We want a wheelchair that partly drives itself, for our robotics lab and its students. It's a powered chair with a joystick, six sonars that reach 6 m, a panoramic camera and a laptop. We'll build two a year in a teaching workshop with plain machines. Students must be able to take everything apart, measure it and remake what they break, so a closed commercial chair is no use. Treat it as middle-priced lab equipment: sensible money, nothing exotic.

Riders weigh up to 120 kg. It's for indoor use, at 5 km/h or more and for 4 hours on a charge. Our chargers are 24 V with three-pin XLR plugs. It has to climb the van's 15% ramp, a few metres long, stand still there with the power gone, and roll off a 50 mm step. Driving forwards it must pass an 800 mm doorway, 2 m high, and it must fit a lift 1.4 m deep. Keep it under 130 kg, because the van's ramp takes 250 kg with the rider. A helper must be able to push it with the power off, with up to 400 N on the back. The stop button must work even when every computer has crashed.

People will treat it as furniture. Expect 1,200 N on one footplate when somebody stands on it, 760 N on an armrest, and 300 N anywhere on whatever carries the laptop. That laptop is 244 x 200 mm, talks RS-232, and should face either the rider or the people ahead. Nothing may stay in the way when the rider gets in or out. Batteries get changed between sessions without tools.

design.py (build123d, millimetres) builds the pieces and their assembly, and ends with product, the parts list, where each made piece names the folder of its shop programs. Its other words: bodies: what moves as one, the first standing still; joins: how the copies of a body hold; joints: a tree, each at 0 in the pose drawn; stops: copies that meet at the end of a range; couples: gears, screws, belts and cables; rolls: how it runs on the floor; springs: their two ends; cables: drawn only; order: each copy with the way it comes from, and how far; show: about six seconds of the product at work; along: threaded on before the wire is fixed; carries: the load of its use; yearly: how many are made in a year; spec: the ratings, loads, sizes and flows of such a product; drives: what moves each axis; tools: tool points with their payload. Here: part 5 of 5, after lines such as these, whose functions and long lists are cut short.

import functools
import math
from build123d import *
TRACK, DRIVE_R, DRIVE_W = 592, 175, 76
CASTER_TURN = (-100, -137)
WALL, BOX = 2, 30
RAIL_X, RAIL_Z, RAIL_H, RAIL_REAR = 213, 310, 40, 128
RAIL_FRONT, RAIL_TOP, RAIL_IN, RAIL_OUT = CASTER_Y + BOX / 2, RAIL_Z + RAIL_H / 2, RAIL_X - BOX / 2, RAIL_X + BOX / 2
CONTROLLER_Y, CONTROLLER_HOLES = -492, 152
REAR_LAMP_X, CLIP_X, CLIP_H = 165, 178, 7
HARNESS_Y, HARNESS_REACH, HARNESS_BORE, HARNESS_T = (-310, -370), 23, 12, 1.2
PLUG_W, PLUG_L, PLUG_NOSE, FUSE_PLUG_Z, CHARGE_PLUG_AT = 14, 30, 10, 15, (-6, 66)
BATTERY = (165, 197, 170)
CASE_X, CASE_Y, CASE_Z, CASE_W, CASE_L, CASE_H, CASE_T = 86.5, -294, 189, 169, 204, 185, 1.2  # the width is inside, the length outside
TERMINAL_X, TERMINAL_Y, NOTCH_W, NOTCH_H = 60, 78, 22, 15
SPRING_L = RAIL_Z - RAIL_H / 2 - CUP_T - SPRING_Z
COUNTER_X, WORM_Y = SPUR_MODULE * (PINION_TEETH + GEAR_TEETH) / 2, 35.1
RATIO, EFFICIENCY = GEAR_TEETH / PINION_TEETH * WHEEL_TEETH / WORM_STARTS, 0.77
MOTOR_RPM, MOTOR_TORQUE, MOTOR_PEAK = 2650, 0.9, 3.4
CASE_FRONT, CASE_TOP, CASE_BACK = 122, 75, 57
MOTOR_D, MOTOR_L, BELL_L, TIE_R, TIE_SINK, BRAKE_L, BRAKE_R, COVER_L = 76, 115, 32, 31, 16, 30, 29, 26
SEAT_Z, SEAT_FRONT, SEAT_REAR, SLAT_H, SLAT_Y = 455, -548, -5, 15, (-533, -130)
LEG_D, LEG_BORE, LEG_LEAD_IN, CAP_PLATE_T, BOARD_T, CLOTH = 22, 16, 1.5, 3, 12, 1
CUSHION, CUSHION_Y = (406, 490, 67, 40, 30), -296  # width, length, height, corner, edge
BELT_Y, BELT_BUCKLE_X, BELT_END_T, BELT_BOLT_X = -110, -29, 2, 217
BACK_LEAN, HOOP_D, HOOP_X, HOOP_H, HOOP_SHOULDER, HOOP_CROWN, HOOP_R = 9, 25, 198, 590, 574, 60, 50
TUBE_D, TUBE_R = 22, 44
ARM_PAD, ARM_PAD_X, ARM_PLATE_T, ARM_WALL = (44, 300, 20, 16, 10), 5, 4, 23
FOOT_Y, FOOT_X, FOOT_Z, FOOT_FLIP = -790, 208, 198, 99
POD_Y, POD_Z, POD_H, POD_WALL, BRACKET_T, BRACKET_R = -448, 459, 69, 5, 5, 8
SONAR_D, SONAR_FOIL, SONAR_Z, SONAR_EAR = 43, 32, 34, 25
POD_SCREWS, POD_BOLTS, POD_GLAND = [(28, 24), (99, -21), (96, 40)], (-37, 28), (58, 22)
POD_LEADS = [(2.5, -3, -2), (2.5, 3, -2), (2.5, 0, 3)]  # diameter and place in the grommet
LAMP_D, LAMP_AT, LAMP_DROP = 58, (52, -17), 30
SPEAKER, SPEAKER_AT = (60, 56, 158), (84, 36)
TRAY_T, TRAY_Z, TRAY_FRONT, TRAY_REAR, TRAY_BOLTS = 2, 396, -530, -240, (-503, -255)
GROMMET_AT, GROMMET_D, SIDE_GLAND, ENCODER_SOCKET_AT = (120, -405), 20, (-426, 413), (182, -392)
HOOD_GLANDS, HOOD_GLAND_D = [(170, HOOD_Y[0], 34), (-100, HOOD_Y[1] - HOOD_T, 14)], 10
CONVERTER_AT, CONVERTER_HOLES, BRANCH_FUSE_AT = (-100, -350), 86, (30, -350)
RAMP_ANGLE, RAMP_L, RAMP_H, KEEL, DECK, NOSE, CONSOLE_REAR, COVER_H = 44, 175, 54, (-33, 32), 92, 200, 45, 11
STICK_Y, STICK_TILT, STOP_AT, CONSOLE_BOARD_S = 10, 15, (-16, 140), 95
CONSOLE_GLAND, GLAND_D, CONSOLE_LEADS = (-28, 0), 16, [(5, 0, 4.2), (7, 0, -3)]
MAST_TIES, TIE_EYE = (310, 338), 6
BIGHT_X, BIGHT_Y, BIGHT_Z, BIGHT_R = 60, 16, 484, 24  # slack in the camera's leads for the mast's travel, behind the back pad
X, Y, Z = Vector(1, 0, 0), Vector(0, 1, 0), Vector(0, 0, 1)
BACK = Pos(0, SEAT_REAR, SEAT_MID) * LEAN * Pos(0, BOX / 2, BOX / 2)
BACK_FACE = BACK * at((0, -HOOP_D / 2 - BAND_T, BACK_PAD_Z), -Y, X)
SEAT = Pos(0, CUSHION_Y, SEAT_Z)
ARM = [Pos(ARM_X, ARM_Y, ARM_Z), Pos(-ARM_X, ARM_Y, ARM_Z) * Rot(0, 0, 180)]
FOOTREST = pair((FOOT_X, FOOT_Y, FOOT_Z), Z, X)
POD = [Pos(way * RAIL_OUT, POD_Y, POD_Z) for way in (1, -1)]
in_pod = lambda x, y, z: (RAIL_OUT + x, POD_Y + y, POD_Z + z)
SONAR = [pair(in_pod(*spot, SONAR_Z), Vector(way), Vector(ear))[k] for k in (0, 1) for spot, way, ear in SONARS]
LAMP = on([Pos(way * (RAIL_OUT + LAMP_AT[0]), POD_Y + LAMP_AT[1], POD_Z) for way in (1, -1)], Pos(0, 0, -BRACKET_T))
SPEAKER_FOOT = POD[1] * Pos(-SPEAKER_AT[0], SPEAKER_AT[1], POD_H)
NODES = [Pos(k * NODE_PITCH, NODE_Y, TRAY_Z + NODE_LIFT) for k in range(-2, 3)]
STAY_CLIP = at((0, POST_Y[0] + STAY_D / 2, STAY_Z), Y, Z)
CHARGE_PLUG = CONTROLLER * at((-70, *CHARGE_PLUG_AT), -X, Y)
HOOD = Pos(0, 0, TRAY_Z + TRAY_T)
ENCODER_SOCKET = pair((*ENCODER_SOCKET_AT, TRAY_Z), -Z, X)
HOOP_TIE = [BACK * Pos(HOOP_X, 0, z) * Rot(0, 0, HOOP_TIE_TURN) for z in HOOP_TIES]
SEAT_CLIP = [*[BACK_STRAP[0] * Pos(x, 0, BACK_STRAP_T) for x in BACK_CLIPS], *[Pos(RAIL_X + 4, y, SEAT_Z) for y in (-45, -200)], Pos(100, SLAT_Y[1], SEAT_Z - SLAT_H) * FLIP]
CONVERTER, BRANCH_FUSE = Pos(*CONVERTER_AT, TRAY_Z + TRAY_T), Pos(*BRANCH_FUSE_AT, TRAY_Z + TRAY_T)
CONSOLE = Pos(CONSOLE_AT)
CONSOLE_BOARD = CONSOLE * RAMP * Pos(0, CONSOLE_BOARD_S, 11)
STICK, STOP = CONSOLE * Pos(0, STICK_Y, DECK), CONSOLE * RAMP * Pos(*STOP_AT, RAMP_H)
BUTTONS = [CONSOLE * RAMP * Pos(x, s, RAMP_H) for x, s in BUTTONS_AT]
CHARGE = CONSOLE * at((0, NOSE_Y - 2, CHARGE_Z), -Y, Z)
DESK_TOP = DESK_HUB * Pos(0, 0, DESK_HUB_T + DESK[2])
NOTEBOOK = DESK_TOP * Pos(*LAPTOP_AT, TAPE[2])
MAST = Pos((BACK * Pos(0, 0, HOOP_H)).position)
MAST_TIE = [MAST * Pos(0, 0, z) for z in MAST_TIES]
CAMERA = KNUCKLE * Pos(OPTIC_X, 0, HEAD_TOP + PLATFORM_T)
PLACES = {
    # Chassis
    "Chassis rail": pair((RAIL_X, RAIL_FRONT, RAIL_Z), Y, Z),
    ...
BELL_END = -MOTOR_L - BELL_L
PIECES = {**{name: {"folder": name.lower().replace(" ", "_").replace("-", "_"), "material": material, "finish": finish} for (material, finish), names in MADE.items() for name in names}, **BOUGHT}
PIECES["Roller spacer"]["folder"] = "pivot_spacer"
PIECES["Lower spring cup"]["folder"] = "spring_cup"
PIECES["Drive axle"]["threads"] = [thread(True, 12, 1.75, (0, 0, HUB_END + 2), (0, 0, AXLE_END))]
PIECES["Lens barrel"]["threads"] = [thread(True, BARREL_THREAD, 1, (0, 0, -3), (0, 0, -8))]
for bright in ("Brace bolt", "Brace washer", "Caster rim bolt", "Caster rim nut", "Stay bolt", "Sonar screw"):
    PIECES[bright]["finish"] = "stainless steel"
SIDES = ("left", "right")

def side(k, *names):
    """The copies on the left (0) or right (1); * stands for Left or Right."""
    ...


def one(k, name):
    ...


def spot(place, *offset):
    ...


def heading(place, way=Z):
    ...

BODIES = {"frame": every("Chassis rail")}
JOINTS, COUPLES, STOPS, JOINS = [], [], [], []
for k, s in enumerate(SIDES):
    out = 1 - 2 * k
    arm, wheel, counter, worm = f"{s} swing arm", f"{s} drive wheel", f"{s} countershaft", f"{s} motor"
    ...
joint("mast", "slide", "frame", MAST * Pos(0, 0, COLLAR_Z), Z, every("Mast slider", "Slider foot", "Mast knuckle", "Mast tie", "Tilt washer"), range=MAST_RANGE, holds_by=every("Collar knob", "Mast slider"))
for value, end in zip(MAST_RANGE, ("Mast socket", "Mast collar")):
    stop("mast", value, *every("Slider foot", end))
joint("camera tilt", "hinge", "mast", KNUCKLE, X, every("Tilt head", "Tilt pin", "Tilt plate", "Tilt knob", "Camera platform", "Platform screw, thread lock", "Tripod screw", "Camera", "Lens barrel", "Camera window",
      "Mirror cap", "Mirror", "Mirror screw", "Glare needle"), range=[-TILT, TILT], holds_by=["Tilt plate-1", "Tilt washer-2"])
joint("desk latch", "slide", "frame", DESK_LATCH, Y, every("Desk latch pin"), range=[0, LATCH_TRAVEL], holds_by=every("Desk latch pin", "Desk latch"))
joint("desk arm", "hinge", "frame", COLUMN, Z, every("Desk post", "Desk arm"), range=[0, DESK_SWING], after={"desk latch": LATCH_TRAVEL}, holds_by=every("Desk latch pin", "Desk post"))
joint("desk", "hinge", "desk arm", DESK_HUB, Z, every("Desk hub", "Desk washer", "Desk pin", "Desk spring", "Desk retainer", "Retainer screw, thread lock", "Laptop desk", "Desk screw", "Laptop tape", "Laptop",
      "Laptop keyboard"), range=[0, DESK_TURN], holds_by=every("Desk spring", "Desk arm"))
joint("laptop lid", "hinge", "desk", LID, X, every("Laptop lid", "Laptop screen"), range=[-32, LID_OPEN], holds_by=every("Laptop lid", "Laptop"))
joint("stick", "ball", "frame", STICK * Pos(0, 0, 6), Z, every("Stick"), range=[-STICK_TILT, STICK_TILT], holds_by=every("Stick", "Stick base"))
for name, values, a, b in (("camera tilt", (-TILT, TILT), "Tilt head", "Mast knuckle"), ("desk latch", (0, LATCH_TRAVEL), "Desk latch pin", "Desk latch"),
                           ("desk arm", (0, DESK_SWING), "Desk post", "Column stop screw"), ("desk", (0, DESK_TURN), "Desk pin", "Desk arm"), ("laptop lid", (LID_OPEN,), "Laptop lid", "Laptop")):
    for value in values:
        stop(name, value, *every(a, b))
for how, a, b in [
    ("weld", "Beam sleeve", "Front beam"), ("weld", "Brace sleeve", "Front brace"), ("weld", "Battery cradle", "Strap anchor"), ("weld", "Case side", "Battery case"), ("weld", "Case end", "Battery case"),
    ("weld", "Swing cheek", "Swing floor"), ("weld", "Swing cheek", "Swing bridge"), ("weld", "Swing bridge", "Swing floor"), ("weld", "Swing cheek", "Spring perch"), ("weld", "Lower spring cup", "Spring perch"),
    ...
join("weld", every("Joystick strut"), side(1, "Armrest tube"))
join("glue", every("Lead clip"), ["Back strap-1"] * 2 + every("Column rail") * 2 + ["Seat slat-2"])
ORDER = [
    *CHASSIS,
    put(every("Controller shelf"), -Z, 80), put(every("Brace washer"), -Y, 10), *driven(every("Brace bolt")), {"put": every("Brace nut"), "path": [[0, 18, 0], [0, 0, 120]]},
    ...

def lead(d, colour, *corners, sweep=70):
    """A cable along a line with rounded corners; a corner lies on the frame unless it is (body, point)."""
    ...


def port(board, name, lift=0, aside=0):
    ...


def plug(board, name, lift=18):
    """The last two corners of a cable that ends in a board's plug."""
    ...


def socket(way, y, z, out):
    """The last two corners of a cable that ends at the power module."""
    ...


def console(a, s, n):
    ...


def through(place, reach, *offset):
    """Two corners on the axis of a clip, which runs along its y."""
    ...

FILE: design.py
def side_leads(k):
    way, arm = 1 - 2 * k, f"{SIDES[k]} swing arm"
    motor = lambda x, y, z: (arm, (way * (RAIL_X + x), y, DRIVE_R + WORM_Y + z))
    bundle = lambda x, y, z: (way * (RAIL_X - HARNESS_REACH + x), y, RAIL_TOP + HARNESS_T + HARNESS_BORE / 2 + z)
    skin = lambda x, r: math.sqrt(r**2 - (HARNESS_REACH - x) ** 2)
    pole, pole_z, bell = CASE_X + TERMINAL_X, CASE_Z + CASE_T + BATTERY[2] + 5.5, -CASE_FRONT + BELL_END
    front, rear, lamp = CASE_Y - TERMINAL_Y, CASE_Y + TERMINAL_Y, Vector(spot(LAMP[k], 0, 0, -LAMP_DROP))
    link, inlet = Vector(spot(PLACES["Battery plug"][k], 0, 0, PLUG_L)), Vector(spot(ENCODER_SOCKET[k]))
    leads = [
        lead(7, ("red", "black")[k], (way * pole, front, pole_z), (way * pole, CONTROLLER_Y + 22, pole_z), (way * 70, CONTROLLER_Y + 22, pole_z)),
        lead(7, "black", (way * pole, rear, pole_z), (way * pole, link.Y, pole_z), link + X * way * 35, link),
        *[lead(4.5, colour, motor(-HARNESS_REACH, bell + back, skin(0, MOTOR_D / 2)), bundle(0, bell + back, z), bundle(0, CONTROLLER_Y + y, z), *socket(way, y, 52, 60), sweep=30)
          for colour, back, z, y in (("red", 7.5, 2.4, 20), ("black", 2.8, -2.4, 10))],
        lead(3.5, "black", motor(4.1 - HARNESS_REACH, bell - 15, skin(4.1, MOTOR_D / 2 - 2)), bundle(4.1, bell - 15, 0), bundle(4.1, -430, 0), bundle(0, CONTROLLER_Y, 0), *socket(way, 0, 52, 60), sweep=18),
        lead(3.5, "grey", motor(0, bell - BRAKE_L - 14, 0), motor(0, bell - 80, 0), bundle(-4.1, bell - 80, -85), bundle(-4.1, bell - 80, 0), bundle(-4.1, inlet.Y, 0), inlet - Z * 30, inlet - Z * 12, sweep=13),
        lead(3.5, "grey", inlet + Z * 14, inlet + Z * 42, *plug(NODES[0], "ba"[k], 25), sweep=18),
        lead(3, "black", (way * (REAR_LAMP_X - 20), RAIL_REAR + BOX + 10, RAIL_Z - 18), (way * (REAR_LAMP_X - 20), RAIL_REAR + BOX + 10, 270), (way * 160, 100, 275), (way * CLIP_X, 40, RAIL_TOP + CLIP_H),
             (way * CLIP_X, -455, RAIL_TOP + CLIP_H), *socket(way, -9, 52, 60)),
    ]
    droop = [lamp + (-LAMP_D / 2, -8, 0), lamp + (-62, -12, 0), lamp + (-50, -20, -52)] if k else [lamp + (0, -8, -LAMP_D / 2), lamp + (0, -8, -52)]
    leads.append(lead(3, "black", *droop, (way * 215, -495, 350), *socket(way, -18, 52, 60)))
    ports = [(NODES[3], "b"), (NODES[3], "a"), (NODES[2], "b")] if k == 0 else [(NODES[1], "a"), (NODES[1], "b"), (NODES[2], "a")]
    for n, ((d, dx, dy), (board, name)) in enumerate(zip(POD_LEADS, ports)):
        x, y, _ = in_pod(POD_GLAND[0] + dx, POD_GLAND[1] + dy, 0)
        (y1, low), lane = (SIDE_GLAND[0] + dx, SIDE_GLAND[1] + dy), port(board, name)[0]
        leads.append(lead(d, "red", spot(SONAR[3 * k + n], 0, 0, -20), (way * x, y, POD_Z + SONAR_Z), (way * x, y, low), (way * 230, y1, low), (way * 160, y1, low), (lane, y1, 430), *plug(board, name), sweep=24))
    return leads


def camera_lead(k):
    """From the camera, through the ties on the mast, a bight and a clip behind the back pad, and the ties on the hoop."""
    way = 1 - 2 * k
    mast = [("mast", spot(tie, TUBE_D / 2 + TIE_EYE, 1.6 * way, z)) for tie, z in zip(MAST_TIE[::-1], (24, -24))]
    hoop = [spot(tie, HOOP_D / 2 + TIE_EYE, 1.6 * way, z) for tie, z in zip(HOOP_TIE, (30, -24))]
    bight = [spot(BACK, BIGHT_X + 4 * way, BIGHT_Y, BIGHT_Z + up * (BIGHT_R - 4 * way)) for up in (1, -1)]
    return [on_head(28 - 2 * way, 18 + 3 * way, 22), on_head(66 - 4 * way, 46 + 2 * way, 22), on_head(66 - 4 * way, 46 + 2 * way, -30), on_head(68 - 2 * way, 8 + 3 * way, -88), *mast, on_mast(24, 26 + 3 * way, 200), on_mast(80 + 8 * way, 28, 20), spot(BACK, 140 + 6 * way, 16, 520),
            *bight, *through(SEAT_CLIP[1 - k], -30, 0, CLIP_H), spot(BACK, 172, 22 + 2 * way, 345), *hoop]


in_gland = lambda k, *heights: [spot(CONSOLE * Pos(CONSOLE_GLAND), *CONSOLE_LEADS[k][1:], KEEL[1] + z) for z in heights]
in_hood = lambda k, *reaches: [spot(HOOD * Pos(HOOD_GLANDS[k]), 0, y, 0) for y in reaches]
on_desk = lambda x, y, z: ("desk", spot(NOTEBOOK, x, y, z))
on_head = lambda x, y, z: ("camera tilt", spot(CAMERA, x, y, z))
on_mast = lambda x, y, z: spot(MAST, x, y, z)
on_tray = lambda x, y, z=12: (x, y, TRAY_Z + z)

# Supply rails
#   24 V, 80 A: two 12 V 45 Ah batteries in series, the strip fuse and two plugs in their link; 10 mm2 leads to the power module.
#   24 V, 1 mA, always live: the power module's wake input. All other rails are dead until the on/off button grounds it, and after it does so again.
#   24 V, 5 A: from the power module's switched output through the branch fuse to the converter.
#   24 V, 12 A charging: from the XLR socket by three cores of 1.5 mm2, through the 15 A fuse in their plug at the power module.
#   12 V, 0.3 A: from the power module's switched bus output, by the white lead, to the joystick board.
#   12 V, 5 A: from the converter to the camera, and along the CAN cable to the five boards, which feed the sonars.
#   5 V, 0.5 A: a regulator on each board, for its controller, encoders or stick. The laptop has its own battery and feeds the loudspeaker.
# Drivers, inputs and cables
#   Motors, 55 A peak: one 70 A bridge of the power module each; red and black 6 mm2 leads, clipped along the rails above the casters.
#   Brakes, 0.3 A, and four lamps: switched outputs of the power module; a two-core lead each.
#   Brake release levers: each opens its coil's circuit, and the power module blocks driving while either circuit is open.
#   Encoders: ports a and b of the odometry board; four-core leads that plug into the sockets under the tray.
#   Sonars: ports a and b of the three sonar boards; four-core leads out of the pods.
#   Stick: port a of the joystick board, six cores. Each axis has two opposed outputs with pull-downs; if a pair doesn't add up to 5 V, the chair stops.
#   Mode and speed, horn and lamp buttons: port b of the joystick board, which carries the horn and lights the on/off button's ring as battery gauge and fault lamp.
#   On/off button: through port b and the seventh core of the white lead straight to the wake input; the other cores are 12 V, 0 V, CAN and the stop loop.
#   Stop button: in the coil circuit of the power module's main relay, through the joystick board and the white lead; it cuts both drives and sets the brakes.
#   Charging socket: its third core tells the power module, which blocks driving while it charges.
#   Gateway board: RS-232 to the power module on port a and to the laptop on port b. It refuses any reverse command from the laptop. Camera: video lead to the laptop.
CABLES = [
    *side_leads(0), *side_leads(1),
    # Electronics branch
    lead(2.5, "red", *socket(-1, 14, 62, 26)[::-1], *[spot(STAY_CLIP, -HARNESS_REACH, y, HARNESS_T + HARNESS_BORE / 2) for y in (-96, 60)], (GROMMET_AT[0] - 3, -408, 362), on_tray(GROMMET_AT[0] - 3, -408, 20),
         on_tray(90, BRANCH_FUSE_AT[1]), spot(BRANCH_FUSE, 27, 0, 10), sweep=14),
    lead(2.5, "red", spot(BRANCH_FUSE, -27, 0, 10), spot(CONVERTER, 36, 0, 10)),
    lead(2.5, "black", *socket(-1, 8, 62, 34)[::-1], (3 - GROMMET_AT[0], -407, 354), on_tray(3 - GROMMET_AT[0], -407, 16), spot(CONVERTER, -17, -36, 14), sweep=14),
    # CAN bus with 12 V
    lead(3.5, "red", spot(CONVERTER, 10, -36, 8), on_tray(-90, -440, 10), on_tray(-112, -490, 38), *plug(NODES[0], "in", 24)),
    *[lead(3.5, "red", *plug(a, "out", 22)[::-1], *plug(b, "in", 22)) for a, b in zip(NODES, NODES[1:])],
    lead(3.5, "grey", *plug(NODES[4], "a")[::-1], on_tray(GROMMET_AT[0] + 3, -407, 34), (GROMMET_AT[0] + 3, -407, 356), *socket(1, 8, 66, 45)),
    # Joystick unit
    lead(5, "white", *plug(CONSOLE_BOARD, "out", 23)[::-1], console(28, 30, 42.6), *in_gland(0, 32, -18, -45), (-262, -512, 560), (-208, -564, 495), (-165, -566, 425), (-140, -512, 368),
         (-70, CONTROLLER_Y - 20, 362)),
    lead(7, "black", spot(CHARGE, 0, 0, -24), spot(CHARGE, 0, 0, -35), console(4, 144, 39), console(4, 62, 39), console(28, 30, 32), *in_gland(1, 16, -16, -60), (-236, -503, 540), (-236, -503, 470),
         (-236, -503, 375), spot(CHARGE_PLUG, 0, 0, PLUG_L + 60), spot(CHARGE_PLUG, 0, 0, PLUG_L)),
    lead(2, "red", *[console(x, s, 36) for x, s in ((STOP_AT[0] - 11, STOP_AT[1]), (-35, STOP_AT[1]), (-35, 71))], *plug(CONSOLE_BOARD, "in", 16.4), sweep=8),
    lead(2.5, "grey", spot(STICK, 15, 0, -18), spot(STICK, 38, 0, -18), console(-38, 45, 30), console(-38, 119, 30), *plug(CONSOLE_BOARD, "a", 10.4)),
    *[lead(2, "grey", spot(button, 0, 0, -18), spot(button, 0, 0, -26), port(CONSOLE_BOARD, "b", 8.4, aside), port(CONSOLE_BOARD, "b", 0, aside)) for button, aside in zip(BUTTONS, (-6, -2, 6, 2))],
    # Laptop: serial lead and loudspeaker. All its leads leave on the side that never passes over the desk's arm.
    # The loudspeaker's and the camera's have a bight behind the column, for the desk's turn and the arm's swing
    lead(5, "white", on_desk(-122, 40, 11), on_desk(-200, 40, 11), on_desk(-200, 40, -35), on_desk(110, 45, -35), (292, -450, 600), (266, -505, 545), (215, -566, 505), (170, -575, 432), *plug(NODES[4], "b", 19.4)),
    lead(4, "white", on_desk(-122, 70, 11), on_desk(-205, 70, 9), on_desk(-207, 70, -115), on_desk(-90, 90, -176), (180, -262, 548), (229, -262, 546), (229, -137, 546), (229, -137, 470), (233, -222, 470),
         (233, -222, 408), (-285, -222, 408), (-300, -330, 470), spot(SPEAKER_FOOT, 0, 75, 20), spot(SPEAKER_FOOT, 0, SPEAKER[1] / 2, 20)),
    # Camera: video and supply
    lead(3, "white", *camera_lead(0), spot(BACK, HOOP_X + 26, 24, 50), *through(SEAT_CLIP[2], 20, 0, CLIP_H), (RAIL_X + 6, BELT_Y, SEAT_Z + 26), *through(SEAT_CLIP[3], 20, 0, CLIP_H),
         (RAIL_X + 4, -255, SEAT_Z + CLIP_H), (RAIL_X, -255, 508), (RAIL_X, -145, 508), (RAIL_X, -145, 560), (RAIL_X, -255, 560), (170, -262, 565), on_desk(-60, 110, -145), on_desk(-185, 85, -120), on_desk(-195, 85, 16), on_desk(-122, 85, 11)),
    lead(3, "black", *camera_lead(1), (150, 55, 440), (110, 40, 405), *through(SEAT_CLIP[4], -25, 0, CLIP_H), *in_hood(1, 75, -7.5)),
]

ROLLING = [[f"{s} {wheel}", one(k, tyre_name)] for wheel, tyre_name in (("drive wheel", "Drive tyre"), ("caster wheel", "Caster tyre")) for k, s in enumerate(SIDES)]

product = {
    "name": "Semi-autonomous robotic wheelchair",
    "yearly": 2,
    "pieces": PIECES,
    "bodies": BODIES,
    "joins": JOINS,
    "joints": JOINTS,
    "stops": STOPS,
    "couples": COUPLES,
    "springs": [{"copy": one(k, "Suspension spring"), "from": ["frame", spot(place, 0, 0, SPRING_L)], "to": [f"{SIDES[k]} swing arm", spot(place)]} for k, place in enumerate(PLACES["Suspension spring"])],
    "drives": [{"joint": f"{s} drive wheel", "by": side(k, "Motor stator", "Motor rotor"), "rated": round(MOTOR_TORQUE * RATIO * EFFICIENCY), "peak": round(MOTOR_PEAK * RATIO * EFFICIENCY),
                "speed": round(6 * MOTOR_RPM / RATIO), "brake": True} for k, s in enumerate(SIDES)],
    "tools": [{"on": "Seat cover-1", "at": spot(SEAT, 0, 40, BOARD_T + CUSHION[2] + CLOTH), "payload_kg": 120}],
    "rolls": {"along": [0, -1, 0], "wheels": ROLLING},
    "carries": [{"on": ["Seat cover-1"], "newtons": 1200}],
    "cables": CABLES,
    "order": ORDER,
    "show": [
        {"move": {"left footplate": FOOT_FLIP, "right footplate": FOOT_FLIP, "mast": -30, "camera tilt": 15}, "seconds": 1},
        {"move": {"left footplate": 0, "right footplate": 0, "mast": 0, "camera tilt": 0, "desk": 200}, "seconds": 1.2},
        {"move": {"left caster swivel": -CASTER_TURN[0], "right caster swivel": -CASTER_TURN[1], "stick.tilt": 12}, "seconds": 0.8},
        {"move": {"roll": 1100}, "seconds": 2.5},
        {"move": {"stick.tilt": 0}, "seconds": 0.5},
    ],
    # The grams are a first estimate; the parts add up to about 115 kg
    "spec": {"grams": 100000, "volts": 24, "watts": 500, "run_hours": 4, "use": "vehicle, indoor", "loads": [
        {"on": "Left footplate-1", "newtons": 1200, "way": [0, 0, -1], "at": spot(FOOTREST[0], -90, -20, -2)},
        {"on": "Arm plate-1", "newtons": 760, "way": [0, 0, -1], "at": spot(ARM[0], 0, 0, TUBE_D / 2 + ARM_PLATE_T)},
        {"on": "Back hoop-1", "newtons": 400, "way": [0, -1, 0], "at": spot(BACK, HOOP_CROWN, HOOP_D / 2, HOOP_H)},
        {"on": "Back board-1", "newtons": 600, "way": heading(BACK_FACE, -Z), "at": spot(BACK_FACE, 0, 0, BOARD_T)},
        {"on": "Left pod bracket-1", "newtons": 760, "way": [0, 0, -1], "at": spot(POD[0], 72, 0, 0)},
        {"on": "Joystick strut-1", "newtons": 760, "way": [0, 0, -1], "at": spot(CONSOLE)},
        {"on": "Laptop desk-1", "newtons": 300, "way": [0, 0, -1], "at": spot(DESK_TOP, -140, 100, 0)},
    ]},
}
